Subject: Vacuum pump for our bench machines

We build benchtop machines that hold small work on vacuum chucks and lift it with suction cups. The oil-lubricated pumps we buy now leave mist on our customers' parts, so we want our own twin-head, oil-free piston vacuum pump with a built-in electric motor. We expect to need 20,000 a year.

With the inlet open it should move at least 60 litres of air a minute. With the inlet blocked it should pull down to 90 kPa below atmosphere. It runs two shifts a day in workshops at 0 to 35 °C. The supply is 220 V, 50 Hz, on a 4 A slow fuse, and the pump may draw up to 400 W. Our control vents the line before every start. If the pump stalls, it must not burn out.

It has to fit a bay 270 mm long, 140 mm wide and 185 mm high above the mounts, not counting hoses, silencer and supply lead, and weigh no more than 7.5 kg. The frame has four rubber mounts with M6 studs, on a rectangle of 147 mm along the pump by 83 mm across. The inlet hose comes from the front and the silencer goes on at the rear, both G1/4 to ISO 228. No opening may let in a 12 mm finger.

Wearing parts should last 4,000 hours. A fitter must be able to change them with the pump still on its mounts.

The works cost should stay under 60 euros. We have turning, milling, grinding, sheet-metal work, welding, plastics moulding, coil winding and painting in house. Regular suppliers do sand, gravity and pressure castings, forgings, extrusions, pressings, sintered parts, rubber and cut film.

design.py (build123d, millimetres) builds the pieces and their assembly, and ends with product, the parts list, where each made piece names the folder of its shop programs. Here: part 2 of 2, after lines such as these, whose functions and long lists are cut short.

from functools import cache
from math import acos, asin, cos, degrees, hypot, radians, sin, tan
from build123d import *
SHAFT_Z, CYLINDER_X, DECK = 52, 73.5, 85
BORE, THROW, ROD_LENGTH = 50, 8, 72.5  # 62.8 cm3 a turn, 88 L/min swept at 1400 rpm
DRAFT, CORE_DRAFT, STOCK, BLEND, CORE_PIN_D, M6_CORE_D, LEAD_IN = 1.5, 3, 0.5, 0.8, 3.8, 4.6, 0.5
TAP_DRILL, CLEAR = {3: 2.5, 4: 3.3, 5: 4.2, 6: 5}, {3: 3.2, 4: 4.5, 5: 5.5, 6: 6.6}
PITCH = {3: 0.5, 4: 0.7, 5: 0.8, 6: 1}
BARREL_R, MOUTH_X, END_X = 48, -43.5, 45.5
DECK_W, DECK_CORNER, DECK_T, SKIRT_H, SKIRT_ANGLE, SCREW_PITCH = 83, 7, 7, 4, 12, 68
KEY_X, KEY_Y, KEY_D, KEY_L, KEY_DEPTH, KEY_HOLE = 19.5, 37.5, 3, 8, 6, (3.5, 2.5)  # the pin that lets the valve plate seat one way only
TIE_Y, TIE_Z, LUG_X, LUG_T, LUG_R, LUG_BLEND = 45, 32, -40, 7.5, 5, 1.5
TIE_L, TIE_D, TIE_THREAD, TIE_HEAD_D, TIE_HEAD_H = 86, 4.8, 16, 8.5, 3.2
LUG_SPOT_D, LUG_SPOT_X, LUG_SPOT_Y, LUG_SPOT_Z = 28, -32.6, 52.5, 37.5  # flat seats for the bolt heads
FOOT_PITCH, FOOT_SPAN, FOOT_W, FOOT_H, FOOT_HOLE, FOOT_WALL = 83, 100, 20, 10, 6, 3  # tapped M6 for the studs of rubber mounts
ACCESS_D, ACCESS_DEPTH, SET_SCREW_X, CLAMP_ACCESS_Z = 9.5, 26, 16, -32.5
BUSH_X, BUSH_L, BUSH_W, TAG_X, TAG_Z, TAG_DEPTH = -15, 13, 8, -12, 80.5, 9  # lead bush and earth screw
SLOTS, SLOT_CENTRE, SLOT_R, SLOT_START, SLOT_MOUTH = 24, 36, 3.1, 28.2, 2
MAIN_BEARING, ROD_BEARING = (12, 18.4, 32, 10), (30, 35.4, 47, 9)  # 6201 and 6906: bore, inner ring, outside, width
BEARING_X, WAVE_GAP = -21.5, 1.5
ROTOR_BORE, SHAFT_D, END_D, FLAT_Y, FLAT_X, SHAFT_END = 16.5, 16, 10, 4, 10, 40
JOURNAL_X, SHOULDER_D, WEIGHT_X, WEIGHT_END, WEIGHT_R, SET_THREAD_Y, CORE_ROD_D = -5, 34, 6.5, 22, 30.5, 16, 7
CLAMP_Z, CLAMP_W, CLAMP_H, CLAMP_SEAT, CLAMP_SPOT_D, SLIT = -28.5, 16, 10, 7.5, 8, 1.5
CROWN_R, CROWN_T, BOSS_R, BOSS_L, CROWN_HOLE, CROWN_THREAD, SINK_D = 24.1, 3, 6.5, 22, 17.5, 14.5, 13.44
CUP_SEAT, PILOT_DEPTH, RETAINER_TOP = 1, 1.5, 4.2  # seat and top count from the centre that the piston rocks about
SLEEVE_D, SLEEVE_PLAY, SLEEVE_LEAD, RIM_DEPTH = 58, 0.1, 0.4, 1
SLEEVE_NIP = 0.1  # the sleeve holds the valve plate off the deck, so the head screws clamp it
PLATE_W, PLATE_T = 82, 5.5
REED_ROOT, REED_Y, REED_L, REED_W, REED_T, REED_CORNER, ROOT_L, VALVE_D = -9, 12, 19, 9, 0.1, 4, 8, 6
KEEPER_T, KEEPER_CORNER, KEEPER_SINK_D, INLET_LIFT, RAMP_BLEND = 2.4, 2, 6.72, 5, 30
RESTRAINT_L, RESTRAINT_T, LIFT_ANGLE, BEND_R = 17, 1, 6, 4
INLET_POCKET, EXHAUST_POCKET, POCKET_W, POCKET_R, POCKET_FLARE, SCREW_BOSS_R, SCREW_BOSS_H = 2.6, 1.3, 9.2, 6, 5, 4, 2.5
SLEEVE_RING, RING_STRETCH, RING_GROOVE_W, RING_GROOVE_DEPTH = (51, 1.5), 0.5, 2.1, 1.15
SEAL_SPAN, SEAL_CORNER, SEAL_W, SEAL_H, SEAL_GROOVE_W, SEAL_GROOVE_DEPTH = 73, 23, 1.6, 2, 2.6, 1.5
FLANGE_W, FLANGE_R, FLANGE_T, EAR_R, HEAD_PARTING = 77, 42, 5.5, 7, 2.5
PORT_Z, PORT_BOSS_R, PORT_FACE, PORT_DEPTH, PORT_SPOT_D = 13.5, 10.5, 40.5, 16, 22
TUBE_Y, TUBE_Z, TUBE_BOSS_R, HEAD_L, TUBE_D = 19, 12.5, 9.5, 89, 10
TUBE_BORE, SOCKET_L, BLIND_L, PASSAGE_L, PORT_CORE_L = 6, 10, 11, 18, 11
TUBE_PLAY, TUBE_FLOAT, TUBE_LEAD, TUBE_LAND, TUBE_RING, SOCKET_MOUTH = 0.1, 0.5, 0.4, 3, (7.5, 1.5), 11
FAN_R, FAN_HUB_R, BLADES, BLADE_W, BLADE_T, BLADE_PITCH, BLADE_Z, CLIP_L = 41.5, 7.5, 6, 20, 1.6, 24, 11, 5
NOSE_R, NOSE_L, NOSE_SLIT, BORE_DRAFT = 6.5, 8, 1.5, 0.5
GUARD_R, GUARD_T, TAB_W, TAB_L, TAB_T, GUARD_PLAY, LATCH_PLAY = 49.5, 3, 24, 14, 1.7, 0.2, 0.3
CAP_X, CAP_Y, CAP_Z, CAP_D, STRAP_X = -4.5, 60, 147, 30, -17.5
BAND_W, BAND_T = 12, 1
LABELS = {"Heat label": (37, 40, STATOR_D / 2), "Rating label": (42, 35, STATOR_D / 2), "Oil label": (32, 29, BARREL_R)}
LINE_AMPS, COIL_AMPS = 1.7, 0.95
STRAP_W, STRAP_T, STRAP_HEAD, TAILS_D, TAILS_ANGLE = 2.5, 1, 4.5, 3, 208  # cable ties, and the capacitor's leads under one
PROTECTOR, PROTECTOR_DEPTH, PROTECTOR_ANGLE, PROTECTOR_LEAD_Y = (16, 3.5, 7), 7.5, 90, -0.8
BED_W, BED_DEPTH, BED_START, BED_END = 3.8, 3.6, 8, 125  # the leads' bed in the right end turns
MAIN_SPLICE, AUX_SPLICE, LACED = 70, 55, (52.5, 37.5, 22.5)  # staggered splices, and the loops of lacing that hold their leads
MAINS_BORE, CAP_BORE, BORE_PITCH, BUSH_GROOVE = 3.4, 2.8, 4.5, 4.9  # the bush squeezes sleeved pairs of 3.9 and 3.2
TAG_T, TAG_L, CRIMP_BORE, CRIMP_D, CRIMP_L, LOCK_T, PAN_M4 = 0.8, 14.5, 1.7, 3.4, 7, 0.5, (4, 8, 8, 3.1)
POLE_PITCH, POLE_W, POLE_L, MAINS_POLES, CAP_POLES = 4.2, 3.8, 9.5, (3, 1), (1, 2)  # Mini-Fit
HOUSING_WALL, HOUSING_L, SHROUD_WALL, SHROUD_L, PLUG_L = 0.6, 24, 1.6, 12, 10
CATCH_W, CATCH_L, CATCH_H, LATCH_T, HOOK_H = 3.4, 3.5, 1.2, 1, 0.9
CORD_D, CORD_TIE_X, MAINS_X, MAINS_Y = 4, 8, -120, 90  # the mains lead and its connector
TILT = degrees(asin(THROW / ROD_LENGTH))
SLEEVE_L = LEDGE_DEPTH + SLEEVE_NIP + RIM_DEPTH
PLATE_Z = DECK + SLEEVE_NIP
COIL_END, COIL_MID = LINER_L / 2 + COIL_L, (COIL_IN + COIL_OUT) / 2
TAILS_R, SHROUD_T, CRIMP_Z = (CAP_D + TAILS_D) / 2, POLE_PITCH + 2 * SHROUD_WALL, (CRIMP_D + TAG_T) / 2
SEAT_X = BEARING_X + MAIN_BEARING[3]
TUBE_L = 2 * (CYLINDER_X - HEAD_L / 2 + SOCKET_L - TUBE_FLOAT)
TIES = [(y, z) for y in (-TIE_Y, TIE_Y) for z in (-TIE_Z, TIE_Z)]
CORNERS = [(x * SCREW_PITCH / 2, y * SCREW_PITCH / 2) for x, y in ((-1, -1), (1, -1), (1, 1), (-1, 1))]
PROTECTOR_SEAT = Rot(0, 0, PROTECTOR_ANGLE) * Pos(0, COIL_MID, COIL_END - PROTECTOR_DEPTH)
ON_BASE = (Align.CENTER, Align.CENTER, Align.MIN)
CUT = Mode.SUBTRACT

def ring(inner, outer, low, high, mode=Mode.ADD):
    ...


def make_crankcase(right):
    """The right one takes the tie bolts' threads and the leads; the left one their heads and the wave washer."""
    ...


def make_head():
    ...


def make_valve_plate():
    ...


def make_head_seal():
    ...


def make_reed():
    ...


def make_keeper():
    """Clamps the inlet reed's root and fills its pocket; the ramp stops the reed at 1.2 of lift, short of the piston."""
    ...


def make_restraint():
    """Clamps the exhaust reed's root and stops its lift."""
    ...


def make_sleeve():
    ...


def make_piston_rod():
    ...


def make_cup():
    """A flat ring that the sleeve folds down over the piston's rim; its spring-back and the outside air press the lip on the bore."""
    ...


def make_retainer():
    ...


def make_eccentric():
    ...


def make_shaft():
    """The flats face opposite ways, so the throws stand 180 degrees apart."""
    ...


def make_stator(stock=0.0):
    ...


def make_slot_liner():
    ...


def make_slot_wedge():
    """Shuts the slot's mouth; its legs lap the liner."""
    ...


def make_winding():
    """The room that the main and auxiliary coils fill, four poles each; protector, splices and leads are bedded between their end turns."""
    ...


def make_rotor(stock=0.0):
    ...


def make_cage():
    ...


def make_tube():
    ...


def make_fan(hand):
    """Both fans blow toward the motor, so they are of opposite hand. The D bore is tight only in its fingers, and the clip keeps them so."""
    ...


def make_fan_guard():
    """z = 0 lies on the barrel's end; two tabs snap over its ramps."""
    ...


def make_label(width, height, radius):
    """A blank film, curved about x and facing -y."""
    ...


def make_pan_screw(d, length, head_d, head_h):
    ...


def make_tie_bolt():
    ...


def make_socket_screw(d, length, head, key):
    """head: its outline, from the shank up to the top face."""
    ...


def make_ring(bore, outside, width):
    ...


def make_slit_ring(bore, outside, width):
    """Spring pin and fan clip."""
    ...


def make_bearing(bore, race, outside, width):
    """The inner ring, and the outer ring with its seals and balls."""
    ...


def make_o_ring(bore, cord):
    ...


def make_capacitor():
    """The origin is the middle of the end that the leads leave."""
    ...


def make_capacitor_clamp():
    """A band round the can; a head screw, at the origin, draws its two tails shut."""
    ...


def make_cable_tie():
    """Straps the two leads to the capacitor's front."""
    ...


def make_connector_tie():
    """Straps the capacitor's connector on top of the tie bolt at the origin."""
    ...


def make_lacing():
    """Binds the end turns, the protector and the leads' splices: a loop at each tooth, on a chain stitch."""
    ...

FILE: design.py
def make_lead_bush():
    """As snapped shut: its halves grip each sleeved pair in a bore of its own, and it can't turn in its oblong hole."""
    with BuildPart() as bush:
        for z, over, length, taper in ((0, 3, 3, 0), (0, -0.1, -BUSH_GROOVE, 0), (-BUSH_GROOVE, 1, -1.5, 30)):  # flange, neck, barb
            with BuildSketch(Plane.XY.offset(z)):
                SlotOverall(BUSH_L + over, BUSH_W + over)
            extrude(amount=length, taper=taper)
        for side, d in ((1, MAINS_BORE), (-1, CAP_BORE)):
            with Locations((side * BORE_PITCH / 2, 0)):
                Hole(d / 2)
    return bush.part


def make_earth_tag():
    with BuildPart() as tag:
        ring(CLEAR[4] / 2, 4, 0, TAG_T)
        with Locations((0, 6, 0)):
            Box(4, 6, TAG_T, align=ON_BASE)
        with BuildSketch(Plane.XZ.offset(-TAG_L)), Locations((0, CRIMP_Z)):
            Circle(CRIMP_D / 2)
            Circle(CRIMP_BORE / 2, mode=CUT)
        extrude(amount=CRIMP_L)
    return tag.part


def make_thermal_protector():
    with BuildPart() as protector:
        Box(*PROTECTOR, align=ON_BASE)
        fillet(protector.edges(), BLEND)
    return protector.part


def poles(grid, width, z, length, mode=CUT):
    with BuildSketch(Plane.XY.offset(z)) as squares, GridLocations(POLE_PITCH, POLE_PITCH, *grid):
        Rectangle(width, width)
    extrude(squares.sketch, length, mode=mode)


def housing(grid, wall, length):
    with BuildSketch() as outline:
        RectangleRounded(*[n * POLE_PITCH + 2 * wall for n in grid], wall / 2)
    extrude(outline.sketch, length)


def make_connector(grid):
    """A free-hanging Mini-Fit housing with shrouded pins. Its mouth is at the origin, its catch toward y, and the leads leave along z."""
    top = grid[1] * POLE_PITCH / 2 + SHROUD_WALL
    with BuildPart() as connector:  # without contacts
        housing(grid, SHROUD_WALL, SHROUD_L)
        housing(grid, HOUSING_WALL, HOUSING_L)
        poles(grid, POLE_W, 0, POLE_L)
        poles(grid, POLE_W, HOUSING_L, -POLE_L)
        with BuildSketch(Plane.YZ):
            Polygon((top, 0), (top + CATCH_H, CATCH_L - 1), (top + CATCH_H, CATCH_L), (top, CATCH_L), align=None)
        extrude(amount=CATCH_W / 2, both=True)
    return connector.part


def make_capacitor_plug():
    """The mating Mini-Fit housing with two sockets, about the connector's mouth; a thumb on the latch's tail lifts its hook."""
    arm, hook = POLE_PITCH + SHROUD_WALL + CATCH_H + 0.1, CATCH_L + LATCH_PLAY
    with BuildPart() as plug:  # without contacts
        housing(CAP_POLES, HOUSING_WALL, -PLUG_L)
        poles(CAP_POLES, POLE_W - 0.2, 0, POLE_L - 0.5, Mode.ADD)
        chamfer(plug.edges().group_by(Axis.Z)[-1], LEAD_IN)
        poles(CAP_POLES, POLE_W, -PLUG_L, POLE_L - 1)
        with BuildSketch(Plane.YZ):
            Polygon((POLE_PITCH, -1), (POLE_PITCH, -1 - LATCH_T), (arm, -1 - LATCH_T), (arm, 2 - PLUG_L), (arm + LATCH_T, 2 - PLUG_L),
                    (arm + LATCH_T, hook + 2), (arm, hook + 2), (arm - HOOK_H, hook), (arm, hook), (arm, -1), align=None)
        extrude(amount=CATCH_W / 2, both=True)
    return plug.part


if __name__ == "__main__":
    ALONG = Rot(0, 90, 0)  # lays a piece's z along the shaft
    BEHIND = Rot(-90, 0, 0)  # points a piece's z to the rear
    RIGHT, LEFT = ENDS = [Pos(CYLINDER_X, 0, SHAFT_Z), Pos(-CYLINDER_X, 0, SHAFT_Z) * Rot(0, 0, 180)]
    MOTOR = Pos(0, 0, SHAFT_Z) * ALONG
    SLOT_PLACES = [MOTOR * Rot(0, 0, k * 360 / SLOTS) for k in range(SLOTS)]
    RODS = [end * Pos(0, -THROW, 0) * Rot(-TILT, 0, 0) for end in ENDS]
    CUPS = [rod * Pos(0, 0, ROD_LENGTH) for rod in RODS]
    PLATES = [Pos(x, 0, SHAFT_Z + PLATE_Z) for x in (CYLINDER_X, -CYLINDER_X)]
    INLETS = [plate * Pos(REED_ROOT, -REED_Y, INLET_POCKET) * Rot(180, 0, 0) for plate in PLATES]
    EXHAUSTS = [plate * Pos(REED_ROOT, REED_Y, PLATE_T - EXHAUST_POCKET) for plate in PLATES]
    HEAD_Z = SHAFT_Z + PLATE_Z + PLATE_T
    TUBES = [Pos(0, y, HEAD_Z + TUBE_Z) * ALONG for y in (-TUBE_Y, TUBE_Y)]  # inlet in front
    TUBE_RING_X = TUBE_L / 2 - TUBE_LAND - RING_GROOVE_W / 2
    LEADS_X = CYLINDER_X + BUSH_X
    REAR_BOLT = Pos(-HOUSING_L / 2, TIE_Y, SHAFT_Z + TIE_Z)
    CAP_MOUTH = REAR_BOLT * Pos(0, 0, (TIE_D + SHROUD_T) / 2) * ALONG
    MAINS_MOUTH = Pos(MAINS_X, MAINS_Y, SHROUD_T / 2) * ALONG * Rot(0, 0, 90)
    HEAT_AT, RATING_AT, OIL_AT = [Pos(x, 0, SHAFT_Z) * Rot(-rise, 0, 0) for x, rise in ((1.5, 8), (-7, 68), (-71, 15))]
    EARTH = RIGHT * Pos(TAG_X, DECK_W / 2, TAG_Z) * BEHIND
    CAP_CLAMP = PLATES[1] * Pos(*CORNERS[2], PLATE_T + FLANGE_T)
    HEAD_SEATS = [plate * Pos(x, y, PLATE_T + FLANGE_T) for plate in PLATES for x, y in CORNERS]
    main_inner, main_outer = make_bearing(*MAIN_BEARING)
    rod_inner, rod_outer = make_bearing(*ROD_BEARING)

    def copies(piece, places, shift=Pos()):
        return [place * shift * piece for place in places]

    assembly = Compound(children=[
        RIGHT * make_crankcase(True),  # Right crankcase-1
        LEFT * make_crankcase(False),  # Left crankcase-1
        MOTOR * make_stator(),  # Stator-1
        *copies(make_slot_liner(), SLOT_PLACES),  # Slot liner
        *copies(make_slot_wedge(), SLOT_PLACES),  # Slot wedge
        MOTOR * make_winding(),  # Winding-1
        *copies(make_lacing(), [MOTOR, MOTOR * Rot(180, 0, 0)]),  # Lacing
        *copies(make_tie_bolt(), [LEFT * Pos(LUG_SPOT_X, y, z) for y, z in TIES], ALONG),  # Tie bolt
        MOTOR * make_shaft(),  # Shaft-1
        MOTOR * make_rotor(),  # Rotor-1
        MOTOR * make_cage(),  # Cage-1
        *copies(main_inner, ENDS, Pos(BEARING_X, 0, 0) * ALONG),  # Main bearing inner
        *copies(main_outer, ENDS, Pos(BEARING_X, 0, 0) * ALONG),  # Main bearing outer
        LEFT * Pos(SEAT_X - 0.2, 0, 0) * ALONG * make_ring(26.5, 31.5, WAVE_GAP + 0.2),  # Wave washer-1
        *copies(make_eccentric(), ENDS, ALONG),  # Eccentric
        *copies(make_socket_screw(6, 10, [(3, 0)], 3), ENDS, Pos(SET_SCREW_X, FLAT_Y + 10, 0) * BEHIND),  # Set screw
        *copies(rod_inner, RODS, Pos(-ROD_BEARING[3] / 2, 0, 0) * ALONG),  # Rod bearing inner
        *copies(rod_outer, RODS, Pos(-ROD_BEARING[3] / 2, 0, 0) * ALONG),  # Rod bearing outer
        *copies(make_piston_rod(), RODS),  # Piston rod
        *copies(make_socket_screw(4, 16, [(2, 0), (3.5, 0), (3.5, 4)], 3), RODS, Pos(0, CLAMP_SEAT, CLAMP_Z) * BEHIND),  # Clamp screw
        *copies(make_cup(), CUPS),  # Cup
        *copies(make_retainer(), CUPS),  # Retainer
        *copies(make_socket_screw(6, 16, [(3, 3 - SINK_D / 2), (SINK_D / 2, 0)], 4), CUPS, Pos(0, 0, RETAINER_TOP)),  # Retainer screw
        *copies(make_sleeve(), PLATES, Pos(0, 0, RIM_DEPTH - SLEEVE_L)),  # Sleeve
        *copies(make_o_ring(*SLEEVE_RING), PLATES, Pos(0, 0, RIM_DEPTH + RING_GROOVE_DEPTH / 2)),  # Sleeve O-ring
        *copies(make_slit_ring(1.8, KEY_D, KEY_L), PLATES, Pos(KEY_X, KEY_Y, -SLEEVE_NIP - KEY_DEPTH)),  # Plate pin
        *copies(make_valve_plate(), PLATES),  # Valve plate
        *copies(make_reed(), INLETS + EXHAUSTS),  # Reed
        *copies(make_keeper(), INLETS, Pos(0, 0, REED_T)),  # Keeper
        *copies(make_socket_screw(3, 8, [(1.5, 1.5 - KEEPER_SINK_D / 2), (KEEPER_SINK_D / 2, 0)], 2), INLETS, Pos(0, 0, REED_T + KEEPER_T)),  # Keeper screw
        *copies(make_restraint(), EXHAUSTS, Pos(0, 0, REED_T)),  # Restraint
        *copies(make_socket_screw(3, 5, [(1.5, 0), (2.85, 0), (2.85, 0.4), (1.3, 1.65)], 2), EXHAUSTS, Pos(0, 0, REED_T + RESTRAINT_T)),  # Reed screw
        *copies(make_head_seal(), PLATES, Pos(0, 0, PLATE_T - SEAL_GROOVE_DEPTH)),  # Head seal
        *copies(make_head(), ENDS, Pos(0, 0, PLATE_Z + PLATE_T)),  # Head
        *copies(make_socket_screw(5, 25, [(2.5, 0), (4.25, 0), (4.25, 4.5), (3.85, 5)], 4),
                [seat * Pos(0, 0, 2 * BAND_T * (seat == CAP_CLAMP)) for seat in HEAD_SEATS]),  # Head screw
        *copies(make_tube(), TUBES),  # Tube
        *copies(make_o_ring(*TUBE_RING), [tube * Pos(0, 0, x) for tube in TUBES for x in (TUBE_RING_X, -TUBE_RING_X)]),  # Tube O-ring
        RIGHT * Pos(WEIGHT_END, 0, 0) * ALONG * make_fan(1),  # Right fan-1
        LEFT * Pos(WEIGHT_END, 0, 0) * ALONG * make_fan(-1),  # Left fan-1
        *copies(make_slit_ring(2 * NOSE_R - 0.4, 2 * NOSE_R + 1, CLIP_L), ENDS, Pos(WEIGHT_END + 0.5, 0, 0) * ALONG),  # Fan clip
        *copies(make_fan_guard(), ENDS, Pos(END_X, 0, 0) * ALONG),  # Fan guard
        Pos(CAP_X, CAP_Y, CAP_Z) * make_capacitor(),  # Capacitor-1
        Pos(STRAP_X, CAP_Y, CAP_Z) * make_cable_tie(),  # Cable tie-1
        CAP_CLAMP * make_capacitor_clamp(),  # Capacitor clamp-1
        EARTH * make_ring(4.3, 8, LOCK_T),  # Lock washer-1
        EARTH * Pos(0, 0, LOCK_T) * make_earth_tag(),  # Earth tag-1
        EARTH * Pos(0, 0, TAG_T + LOCK_T) * make_pan_screw(*PAN_M4),  # Earth screw-1
        RIGHT * Pos(BUSH_X, BARREL_R, 0) * BEHIND * make_lead_bush(),  # Lead bush-1
        MOTOR * PROTECTOR_SEAT * make_thermal_protector(),  # Thermal protector-1
        MAINS_MOUTH * make_connector(MAINS_POLES),  # Mains connector-1
        CAP_MOUTH * make_connector(CAP_POLES),  # Capacitor connector-1
        CAP_MOUTH * make_capacitor_plug(),  # Capacitor plug-1
        REAR_BOLT * Pos(SHROUD_L - STRAP_W, 0, 0) * make_connector_tie(),  # Connector tie-1
        HEAT_AT * make_label(*LABELS["Heat label"]),  # Heat label-1
        RATING_AT * make_label(*LABELS["Rating label"]),  # Rating label-1
        OIL_AT * make_label(*LABELS["Oil label"]),  # Oil label-1
    ])

    def made(name, material, finish, **more):
        return {name: {"folder": name.lower().replace(" ", "_"), "material": material, "finish": finish, **more}}

    def thread(male, start, end):
        return {"male": male, "d": 5, "pitch": PITCH[5], "from": start, "to": end}

    def put(names, way, travel):
        return {"put": names if isinstance(names, list) else [names], "from": list(way), "travel": travel}

    X, Y, Z = Vector(1, 0, 0), Vector(0, 1, 0), Vector(0, 0, 1)
    SIDES = [(1, "Right", X), (2, "Left", -X)]
    LINERS, WEDGES = ([f"Slot {name}-{k + 1}" for k in range(SLOTS)] for name in ("liner", "wedge"))
    VALVES = {"right inlet": INLET_LIFT, "left inlet": INLET_LIFT, "right exhaust": LIFT_ANGLE, "left exhaust": LIFT_ANGLE}
    # Thread locker; on the valve and retainer screws it also seals. Tie bolts take 1.5 N m, clamp screws 0.8 N m.
    LOCKED = [(f"Tie bolt-{n}", "Right crankcase-1") for n in (1, 2, 3, 4)] + [pair for n in (1, 2) for pair in (
        (f"Set screw-{n}", f"Eccentric-{n}"), (f"Clamp screw-{n}", f"Piston rod-{n}"), (f"Retainer screw-{n}", f"Piston rod-{n}"),
        (f"Reed screw-{n}", f"Valve plate-{n}"), (f"Keeper screw-{n}", f"Valve plate-{n}"))]
    SILVER, A380, CORE_STEEL = "#c3c4c6 paint", "aluminium A380", "electrical steel M400-50A"

    def cylinder_steps(n, side):
        """The rod goes down its tower before the shaft passes through its eye; its clamp screw is tightened once the crank is in."""
        tilted = Plane(RODS[n - 1])
        return [{"group": f"rod {n}", "steps": [{"put": [f"Piston rod-{n}"]}, put(f"Clamp screw-{n}", tilted.y_dir, 30)]},
                {"group": f"cylinder {n}", "steps": [
                    {"put": [f"@rod {n}"]}, *[put(f"{name}-{n}", tilted.z_dir, 30) for name in ("Cup", "Retainer", "Retainer screw")],
                    put(f"Sleeve-{n}", Z, 40)]},
                {"group": f"end {n}", "steps": [{"put": [f"{side} crankcase-1"]}, put(f"Plate pin-{n}", Z, 10), put(f"@cylinder {n}", Z, 130)]}]

    def crank_steps(n, side, out):
        return [{"group": f"crank {n}", "steps": [{"put": [f"Eccentric-{n}"]}, put([f"Rod bearing inner-{n}", f"Rod bearing outer-{n}"], -out, 20)]},
                put(f"@crank {n}", out, 60), put(f"Set screw-{n}", Z.cross(out), 55),
                {"group": f"fan {n}", "steps": [{"put": [f"{side} fan-1"]}, put(f"Fan clip-{n}", -out, 10)]},
                put(f"@fan {n}", out, 30), put(f"Fan guard-{n}", out, 20)]

    def plate_steps(n):
        return [{"group": f"plate {n}", "steps": [
            {"put": [f"Valve plate-{n}"]},
            *[put(f"{name}-{n}", -Z, 15) for name in ("Reed", "Keeper", "Keeper screw", "Sleeve O-ring")],
            *[put(name, Z, 15) for name in (f"Reed-{n + 2}", f"Restraint-{n}", f"Reed screw-{n}", f"Head seal-{n}")]]},
            put(f"@plate {n}", Z, 20)]

    def in_bed(angle, depth=BED_DEPTH / 2):
        return Vector(COIL_END - depth, 0, SHAFT_Z) + COIL_MID * Y.rotate(Axis.X, angle)

    def splice(angle, depth=BED_DEPTH - 1):
        """Magnet wire twisted round its lead, soldered and sleeved."""
        return {"on": "Winding-1", "by": "solder", "at": in_bed(angle, depth), "out": -Z.rotate(Axis.X, angle)}

    def protector_lead(side):
        end = Plane(MOTOR * PROTECTOR_SEAT * Pos(side * PROTECTOR[0] / 2, PROTECTOR_LEAD_Y, PROTECTOR_DEPTH - BED_DEPTH / 2))
        return {"on": "Thermal protector-1", "by": "lead", "at": end.origin, "out": side * end.x_dir}

    def connector_end(copy, mouth, grid):
        """Its crimped pins are pushed into the housing once the leads are through the crankcase."""
        return {"on": copy, "drawn": copy, "by": f"Mini-Fit 1x{max(grid)}", "at": mouth.position + HOUSING_L * X, "out": X, "row": Y,
                "fitted_in_place": True, "after": copy}

    def in_bush(side):
        return {"by": "Lead bush-1", "at": [LEADS_X + side * BORE_PITCH / 2, BARREL_R - BUSH_GROOVE / 2, SHAFT_Z], "along": Y, "after": "Lead bush-1"}

    def sleeved(*via):
        return {"via": via, "cover": "sleeve"}

    # PTFE leads in sleeves of silicone-coated glass bear the class B winding and its varnish bake; all ties are heat-stabilised.
    # The host machine switches the supply and fuses it at 4 A, slow.
    MOTOR_LEADS = {
        "name": "Motor leads", "after": "Thermal protector-1",
        "ends": {"protector": protector_lead(1), "main": splice(MAIN_SPLICE), "auxiliary": splice(AUX_SPLICE),
                 "mains": connector_end("Mains connector-1", MAINS_MOUTH, MAINS_POLES),  # the middle pin, earth, mates first
                 "capacitor": connector_end("Capacitor connector-1", CAP_MOUTH, CAP_POLES),
                 "earth": {"on": "Earth screw-1", "drawn": "Earth tag-1", "by": "ring M4", "at": (EARTH * Pos(0, TAG_L, LOCK_T + CRIMP_Z)).position,
                           "out": -Z, "after": "Earth screw-1"}},  # its seat is masked from the paint
        "holds": {**{f"lace{n}": {"by": "Lacing-1", "at": in_bed(angle), "along": -Z.rotate(Axis.X, angle), "after": "Lacing-1"}
                     for n, angle in enumerate(LACED, 1)},
                  "bush1": in_bush(1), "bush2": in_bush(-1), "fork": {"at": [57, 65, 34], "along": [-0.6, -0.2, -1]},
                  "bolt": {"tie": "Tie bolt-1", "at": [CORD_TIE_X, TIE_Y + (TIE_D + CORD_D) / 2, SHAFT_Z - TIE_Z], "along": -X, "after": "Earth screw-1"}},
        "runs": [["protector", 14.5, "lace1", 9, "lace2", 9, "lace3"], ["main", 9.5, "lace1"], ["auxiliary", 9.5, "lace2"],
                 sleeved("lace3", 24, "bush1", 32, [60.5, 61, 48], "fork", 57, [40, 59, 21], "bolt", 120, [-42, 72, 4], "mains"),
                 sleeved("lace3", 22, "bush2", 103, [55, 64, 72], [46, 56, 96], [35, 49, 98], [26, 46, 94], "capacitor"),
                 ["earth", 98, [64, 45, 95], [74, 54, 66], [69, 64, 48], "fork"]],  # slack, so that a pull reaches it last
        "wires": [["L", "mains.1", "protector.1", "0.75 mm2 brown PTFE", LINE_AMPS],
                  ["PE", "mains.2", "earth.1", "0.75 mm2 green-yellow PTFE"],
                  ["N", "mains.3", "main.1", "0.75 mm2 blue PTFE", LINE_AMPS],
                  ["N", "main.1", "capacitor.1", "0.5 mm2 black PTFE", COIL_AMPS],
                  ["AUX", "auxiliary.1", "capacitor.2", "0.5 mm2 black PTFE", COIL_AMPS]]}
    PROTECTOR_LINK = {  # on to the common end of both windings
        "name": "Protector link", "after": "Thermal protector-1",
        "ends": {"protector": protector_lead(-1), "common": splice(BED_END, BED_DEPTH / 2)},
        "runs": [["protector", 12, "common"]],
        "wires": [["COMMON", "protector.2", "common.1", "0.75 mm2 brown PTFE", LINE_AMPS]]}
    TAILS_WAY = Y.rotate(Axis.X, TAILS_ANGLE)
    CAPACITOR_LEADS = {  # folded back along the can; the fold needs 4 beyond its end
        "name": "Capacitor leads", "after": "Capacitor clamp-1",
        "ends": {"can": {"on": "Capacitor-1", "by": "lead", "at": Vector(CAP_X, CAP_Y, CAP_Z) + CAP_D / 4 * TAILS_WAY, "out": 0.7 * X + TAILS_WAY,
                         "row": X.cross(TAILS_WAY), "pitch": 2},
                 "plug": {"on": "Capacitor connector-1", "drawn": "Capacitor plug-1", "by": "Mini-Fit 1x2", "at": CAP_MOUTH.position - PLUG_L * X,
                          "out": -X, "row": Y, "after": "Capacitor plug-1"}},
        "holds": {"strap": {"by": "Cable tie-1", "at": Vector(STRAP_X, CAP_Y, CAP_Z) + TAILS_R * TAILS_WAY, "along": -X, "after": "Cable tie-1"}},
        "runs": [sleeved("can", 25, [-2, 49, 141], [-6, 44.5, 139], "strap", 78, [-28, 45, 138], [-39, 47, 126], [-41, 49, 102], "plug")],  # slack to unplug
        "wires": [["N", "plug.1", "can.1", "0.5 mm2 black PTFE", COIL_AMPS], ["AUX", "plug.2", "can.2", "0.5 mm2 black PTFE", COIL_AMPS]]}

    product = {
        "name": "Twin-head oil-free piston vacuum pump",
        "yearly": 20000,
        "pieces": {
            **made("Right crankcase", A380, SILVER, threads=[thread(False, (LUG_X, y, z), (LUG_X + LUG_T, y, z)) for y, z in TIES]),
            **made("Left crankcase", A380, SILVER), **made("Head", A380, SILVER),
            **made("Valve plate", A380, "black paint"),  # only its rim is painted, and the castings are bare inside
            **made("Piston rod", A380, "aluminium"), **made("Retainer", A380, "aluminium"),
            **made("Stator", CORE_STEEL, "black paint"), **made("Rotor", CORE_STEEL, "blackened steel"),
            **made("Cage", A380, "aluminium"),  # twice the section of a cage of pure aluminium, for the same resistance
            **made("Winding", "copper winding", "copper"), **made("Slot liner", "polyester film", "white plastic", flexible=True),
            **made("Slot wedge", "polyester film", "white plastic", flexible=True),
            **made("Shaft", "steel C45", "blackened steel"), **made("Eccentric", "sintered steel", "blackened steel"),
            **made("Sleeve", "aluminium 6061-T6", "#3a2c28 anodised aluminium"), **made("Tube", "aluminium 6061-T6", "aluminium"),
            **made("Cup", "PTFE slideway liner", "#5a4632 plastic", flexible=True, set=True),  # skived tape of filled PTFE
            **made("Reed", "stainless spring steel 301", "stainless steel", flexible=True),
            **made("Keeper", A380, "aluminium"), **made("Restraint", "stainless steel 304", "stainless steel"),
            **made("Head seal", "silicone", "#b5442e rubber"), **made("Fan guard", "PA6", "#26262e plastic"),
            **made("Right fan", "PA6-GF30", "black plastic"), **made("Left fan", "PA6-GF30", "black plastic"),
            **{name: made(name, "polyester film", "white plastic", flexible=True)[name] for name in LABELS},
            **made("Tie bolt", "cold-heading steel C10C", "#cfc594 zinc steel", threads=[thread(True, (0, 0, TIE_THREAD - TIE_L), (0, 0, -TIE_L))]),
            "Head screw": {"bought": "ISO4762 M5x25", "finish": "stainless steel"}, "Clamp screw": {"bought": "ISO4762 M4x16"},
            "Retainer screw": {"bought": "ISO10642 M6x16", "finish": "stainless steel"},
            "Reed screw": {"bought": "ISO7380 M3x5", "finish": "stainless steel"}, "Keeper screw": {"bought": "ISO10642 M3x8", "finish": "stainless steel"},
            "Plate pin": {"bought": "slotted spring pin ISO 8752 3 x 8", "material": "spring steel"},
            "Set screw": {"bought": "ISO4026 M6x10"}, "Earth screw": {"bought": "ISO7045 M4x8"},
            "Main bearing inner": {"bought": "BEARING 6201"}, "Main bearing outer": {"bought": "BEARING 6201"},  # sealed, 6201-2RS
            # C4 play, 23 to 41 microns: the journal takes up to 12 of it and the clamp 11
            "Rod bearing inner": {"bought": "sealed ball bearing 6906-2RS C4 30 x 47 x 9", "material": "steel", "grams": 17},
            "Rod bearing outer": {"bought": "sealed ball bearing 6906-2RS C4 30 x 47 x 9", "material": "steel", "grams": 32},
            "Wave washer": {"bought": "bearing wave washer 26.5 x 31.5 x 0.35, free height 3", "material": "spring steel", "grams": 0.5, "flexible": True},
            "Fan clip": {"bought": "spring compression ring clip for a 13 mm hub", "material": "spring steel", "flexible": True},
            "Sleeve O-ring": {"bought": "ORING 51x1.5", "material": "rubber FKM"},
            "Tube O-ring": {"bought": "ORING 7.5x1.5", "material": "rubber FKM"},
            "Capacitor": {"bought": "motor run capacitor CBB60 8 uF 450 V, 30 x 48, with two sleeved leads", "material": "PP", "finish": "#b8c2cc plastic", "grams": 45},
            "Capacitor clamp": {"bought": "band clip for a 30 mm can, 12 x 1, M5", "material": "stainless spring steel 301", "finish": "stainless steel"},
            "Cable tie": {"bought": "cable tie 2.5 x 150, heat-stabilised", "material": "PA6", "finish": "#e4e2cc plastic", "flexible": True},
            "Connector tie": {"bought": "cable tie 2.5 x 100, heat-stabilised", "material": "PA6", "finish": "#e4e2cc plastic", "flexible": True},
            "Lacing": {"bought": "braided polyester lacing cord 1 x 0.5", "material": "fabric", "finish": "#c9a24a fabric", "flexible": True},
            "Capacitor connector": {"bought": "Mini-Fit Jr. connector, 2 crimp pins, 600 V 9 A", "material": "PA6 V0", "finish": "white plastic", "grams": 2},
            "Capacitor plug": {"bought": "Mini-Fit Jr. latching plug, 2 crimp sockets, 600 V 9 A", "material": "PA6 V0", "finish": "white plastic", "grams": 2},
            "Earth tag": {"bought": "crimp ring terminal M4 for 0.5 to 1 mm2", "material": "copper", "finish": "tin"},
            "Lock washer": {"bought": "toothed lock washer DIN 6797 A 4.3", "material": "spring steel", "finish": "zinc steel"},
            "Lead bush": {"bought": "split snap-in strain relief grommet for a 13 x 8 hole, two cords of 3 to 4", "material": "PA6 V0", "finish": "black plastic"},
            "Thermal protector": {"bought": "self-resetting thermal cut-out switch 130 C 250 V 5 A, sleeved, a lead at each end", "finish": "white plastic", "grams": 3},
            "Mains connector": {"bought": "Mini-Fit Plus mains plug connector, 3 crimp pins in a row, 600 V 10 A", "material": "PA6 V0", "finish": "white plastic", "grams": 3}},
        "bodies": {
            "frame": [],
            "rotor": ["Shaft-1", "Rotor-1", "Cage-1", "Right fan-1", "Left fan-1",
                      *[f"{name}-{n}" for n in (1, 2) for name in ("Main bearing inner", "Eccentric", "Set screw", "Rod bearing inner", "Fan clip")]],
            **{f"piston {n}": [f"{name}-{n}" for name in ("Piston rod", "Rod bearing outer", "Clamp screw", "Cup", "Retainer", "Retainer screw")]
               for n in (1, 2)}},

        "joins": [
            ["Rotor-1", "Shaft-1", "press"], ["Cage-1", "Rotor-1", "overmould"],
            *[[liner, other, "glue"] for liner in LINERS for other in ("Stator-1", "Winding-1")],  # varnish
            *[[wedge, "Winding-1", "glue"] for wedge in WEDGES],
            ["Thermal protector-1", "Winding-1", "glue"], ["Lead bush-1", "Right crankcase-1", "snap"], ["Cable tie-1", "Capacitor-1", "tie"],
            ["Connector tie-1", "Capacitor connector-1", "tie"], ["Connector tie-1", "Tie bolt-2", "tie"], ["Capacitor plug-1", "Capacitor connector-1", "snap"],
            ["Capacitor clamp-1", "Capacitor-1", "clamp"], *[[screw, work, "glue"] for screw, work in LOCKED],
            ["Heat label-1", "Stator-1", "glue"], ["Rating label-1", "Stator-1", "glue"], ["Oil label-1", "Left crankcase-1", "glue"],
            *[join for n, side, _ in SIDES for join in (
                [f"Main bearing inner-{n}", "Shaft-1", "press"], [f"Rod bearing inner-{n}", f"Eccentric-{n}", "press"],
                [f"Piston rod-{n}", f"Rod bearing outer-{n}", "clamp"], [f"Fan clip-{n}", f"{side} fan-1", "clamp"],
                [f"{side} fan-1", "Shaft-1", "press"], [f"Fan guard-{n}", f"{side} crankcase-1", "snap"],
                [f"Plate pin-{n}", f"{side} crankcase-1", "press"], [f"Lacing-{n}", "Winding-1", "tie"])]],
        "joints": [
            {"name": "shaft", "type": "hinge", "on": "frame", "moves": "rotor", "at": [0, 0, SHAFT_Z], "axis": [1, 0, 0]},
            *[{"name": f"rod {n}", "type": "hinge", "on": "rotor", "moves": f"piston {n}", "at": list(rod.position), "axis": [1, 0, 0]}
              for n, rod in enumerate(RODS, 1)]],
        # Each cup rocks and slides in its sleeve
        "loops": [{"between": ["frame", f"piston {n}"], "type": "slot", "at": list(cup.position), "axis": [1, 0, 0], "along": [0, 0, 1]}
                  for n, cup in enumerate(CUPS, 1)],
        # The air bends each reed along its length, as far as its keeper or restraint; hinged at the root
        "limbs": [{"name": name, "of": f"Reed-{n}", "box": [[ROOT_L / 2 + 0.3, -REED_W, -1], [REED_L + REED_W, REED_W, 1]],
                   "at": list((reed * Pos(ROOT_L / 2 + 0.3, 0, REED_T / 2)).position), "axis": list(-Plane(reed).y_dir), "range": [0, VALVES[name]]}
                  for n, (name, reed) in enumerate(zip(VALVES, INLETS + EXHAUSTS), 1)],
        "harnesses": [MOTOR_LEADS, PROTECTOR_LINK, CAPACITOR_LEADS],
        "order": [
            {"put": ["Stator-1"]}, put(LINERS, X, 80), put(WEDGES, X, 80),  # the wedges go in together with the coils
            {"put": ["Winding-1"], "in_place": "wound"}, put("Thermal protector-1", X, 10), {"put": ["Lacing-1", "Lacing-2"], "in_place": "tied"},
            {"group": "rotor", "steps": [
                {"put": ["Rotor-1"]}, put("Cage-1", X, 90), put("Shaft-1", X, 160),  # the cage is cast in, the stack shrunk on hot
                *[put([f"Main bearing inner-{n}", f"Main bearing outer-{n}"], out, 70) for n, _, out in SIDES]]},
            put("@rotor", -X, 180), put("Wave washer-1", -X, 60),  # the washer comes on in the left crankcase's seat
            *[step for n, side, out in SIDES for step in (*cylinder_steps(n, side), put(f"@end {n}", out, 100))],
            put([f"Tie bolt-{n}" for n in (1, 2, 3, 4)], -X, 170),  # tightened with both decks on a flat plate
            put("Lead bush-1", Y, 15),  # slid down the leads and pressed home while their lie can be checked through the open barrel
            *[step for n, side, out in SIDES for step in (*crank_steps(n, side, out), *plate_steps(n))],
            *[{"group": f"tube {n}", "steps": [{"put": [f"Tube-{n}"]}, put(f"Tube O-ring-{2 * n - 1}", X, 10), put(f"Tube O-ring-{2 * n}", -X, 10)]}
              for n in (1, 2)],
            {"group": "heads", "steps": [{"put": ["Head-1"]}, put("@tube 1", -X, 20), put("@tube 2", -X, 20), put("Head-2", -X, 20)]},
            {"group": "capacitor", "steps": [{"put": ["Capacitor-1"]}, put("Capacitor clamp-1", -X, 40), {"put": ["Cable tie-1"], "in_place": "tied"}]},
            put("@heads", Z, 30), put("@capacitor", Z, 40), put([f"Head screw-{n + 1}" for n in range(8)], Z, 40),
            put("Lock washer-1", Y, 10), put("Earth tag-1", Y, 10), put("Earth screw-1", Y, 15),
            put("Capacitor connector-1", Y, 20), {"put": ["Connector tie-1"], "in_place": "tied"}, put("Capacitor plug-1", -X, 10),
            put("Mains connector-1", Y, 20), put(["Heat label-1", "Oil label-1"], -Y, 20), put("Rating label-1", Z, 20)],
        "show": [{"move": {"shaft": 45 * k, **{name: VALVES[name] * (k // 2 % 4 == beat) for name, beat in zip(VALVES, (0, 2, 2, 0))}},
                  "seconds": 0.25, "steady": True} for k in range(1, 25)],
        "spec": {
            "size": [244, None, 167], "grams": 6000, "volts": 220, "watts": 350, "rpm": 1400, "mbar": 60, "range_c": [-5, 40],
            "vacuum": [f"{name}-{n}" for name in ("Head", "Valve plate", "Sleeve", "Retainer", "Cup") for n in (1, 2)] + ["Tube-1"],
            "mates": [["Head-1", "G1/4", [CYLINDER_X, STOCK - PORT_FACE, HEAD_Z + PORT_Z], [0, -1, 0]],
                      ["Head-2", "G1/4", [-CYLINDER_X, PORT_FACE - STOCK, HEAD_Z + PORT_Z], [0, 1, 0]],
                      ["Right crankcase-1", f"holes {FOOT_PITCH}"], ["Left crankcase-1", f"holes {FOOT_PITCH}"]],
            "loads": [{"on": f"Retainer-{n}", "newtons": 190, "way": [0, 0, 1]} for n in (1, 2)] + [{"joint": "shaft", "newton_metres": 1.6}],
            # The 1 bar lies under the outside air, not over it
            "flows": [{"of": "air", "bar": 1, "bore": TUBE_BORE, "in": [CYLINDER_X, 3 - PORT_FACE, HEAD_Z + PORT_Z],
                       "out": [-CYLINDER_X, PORT_FACE - 3, HEAD_Z + PORT_Z],
                       "open": VALVES, "shut": dict.fromkeys(VALVES, 0)}]}}
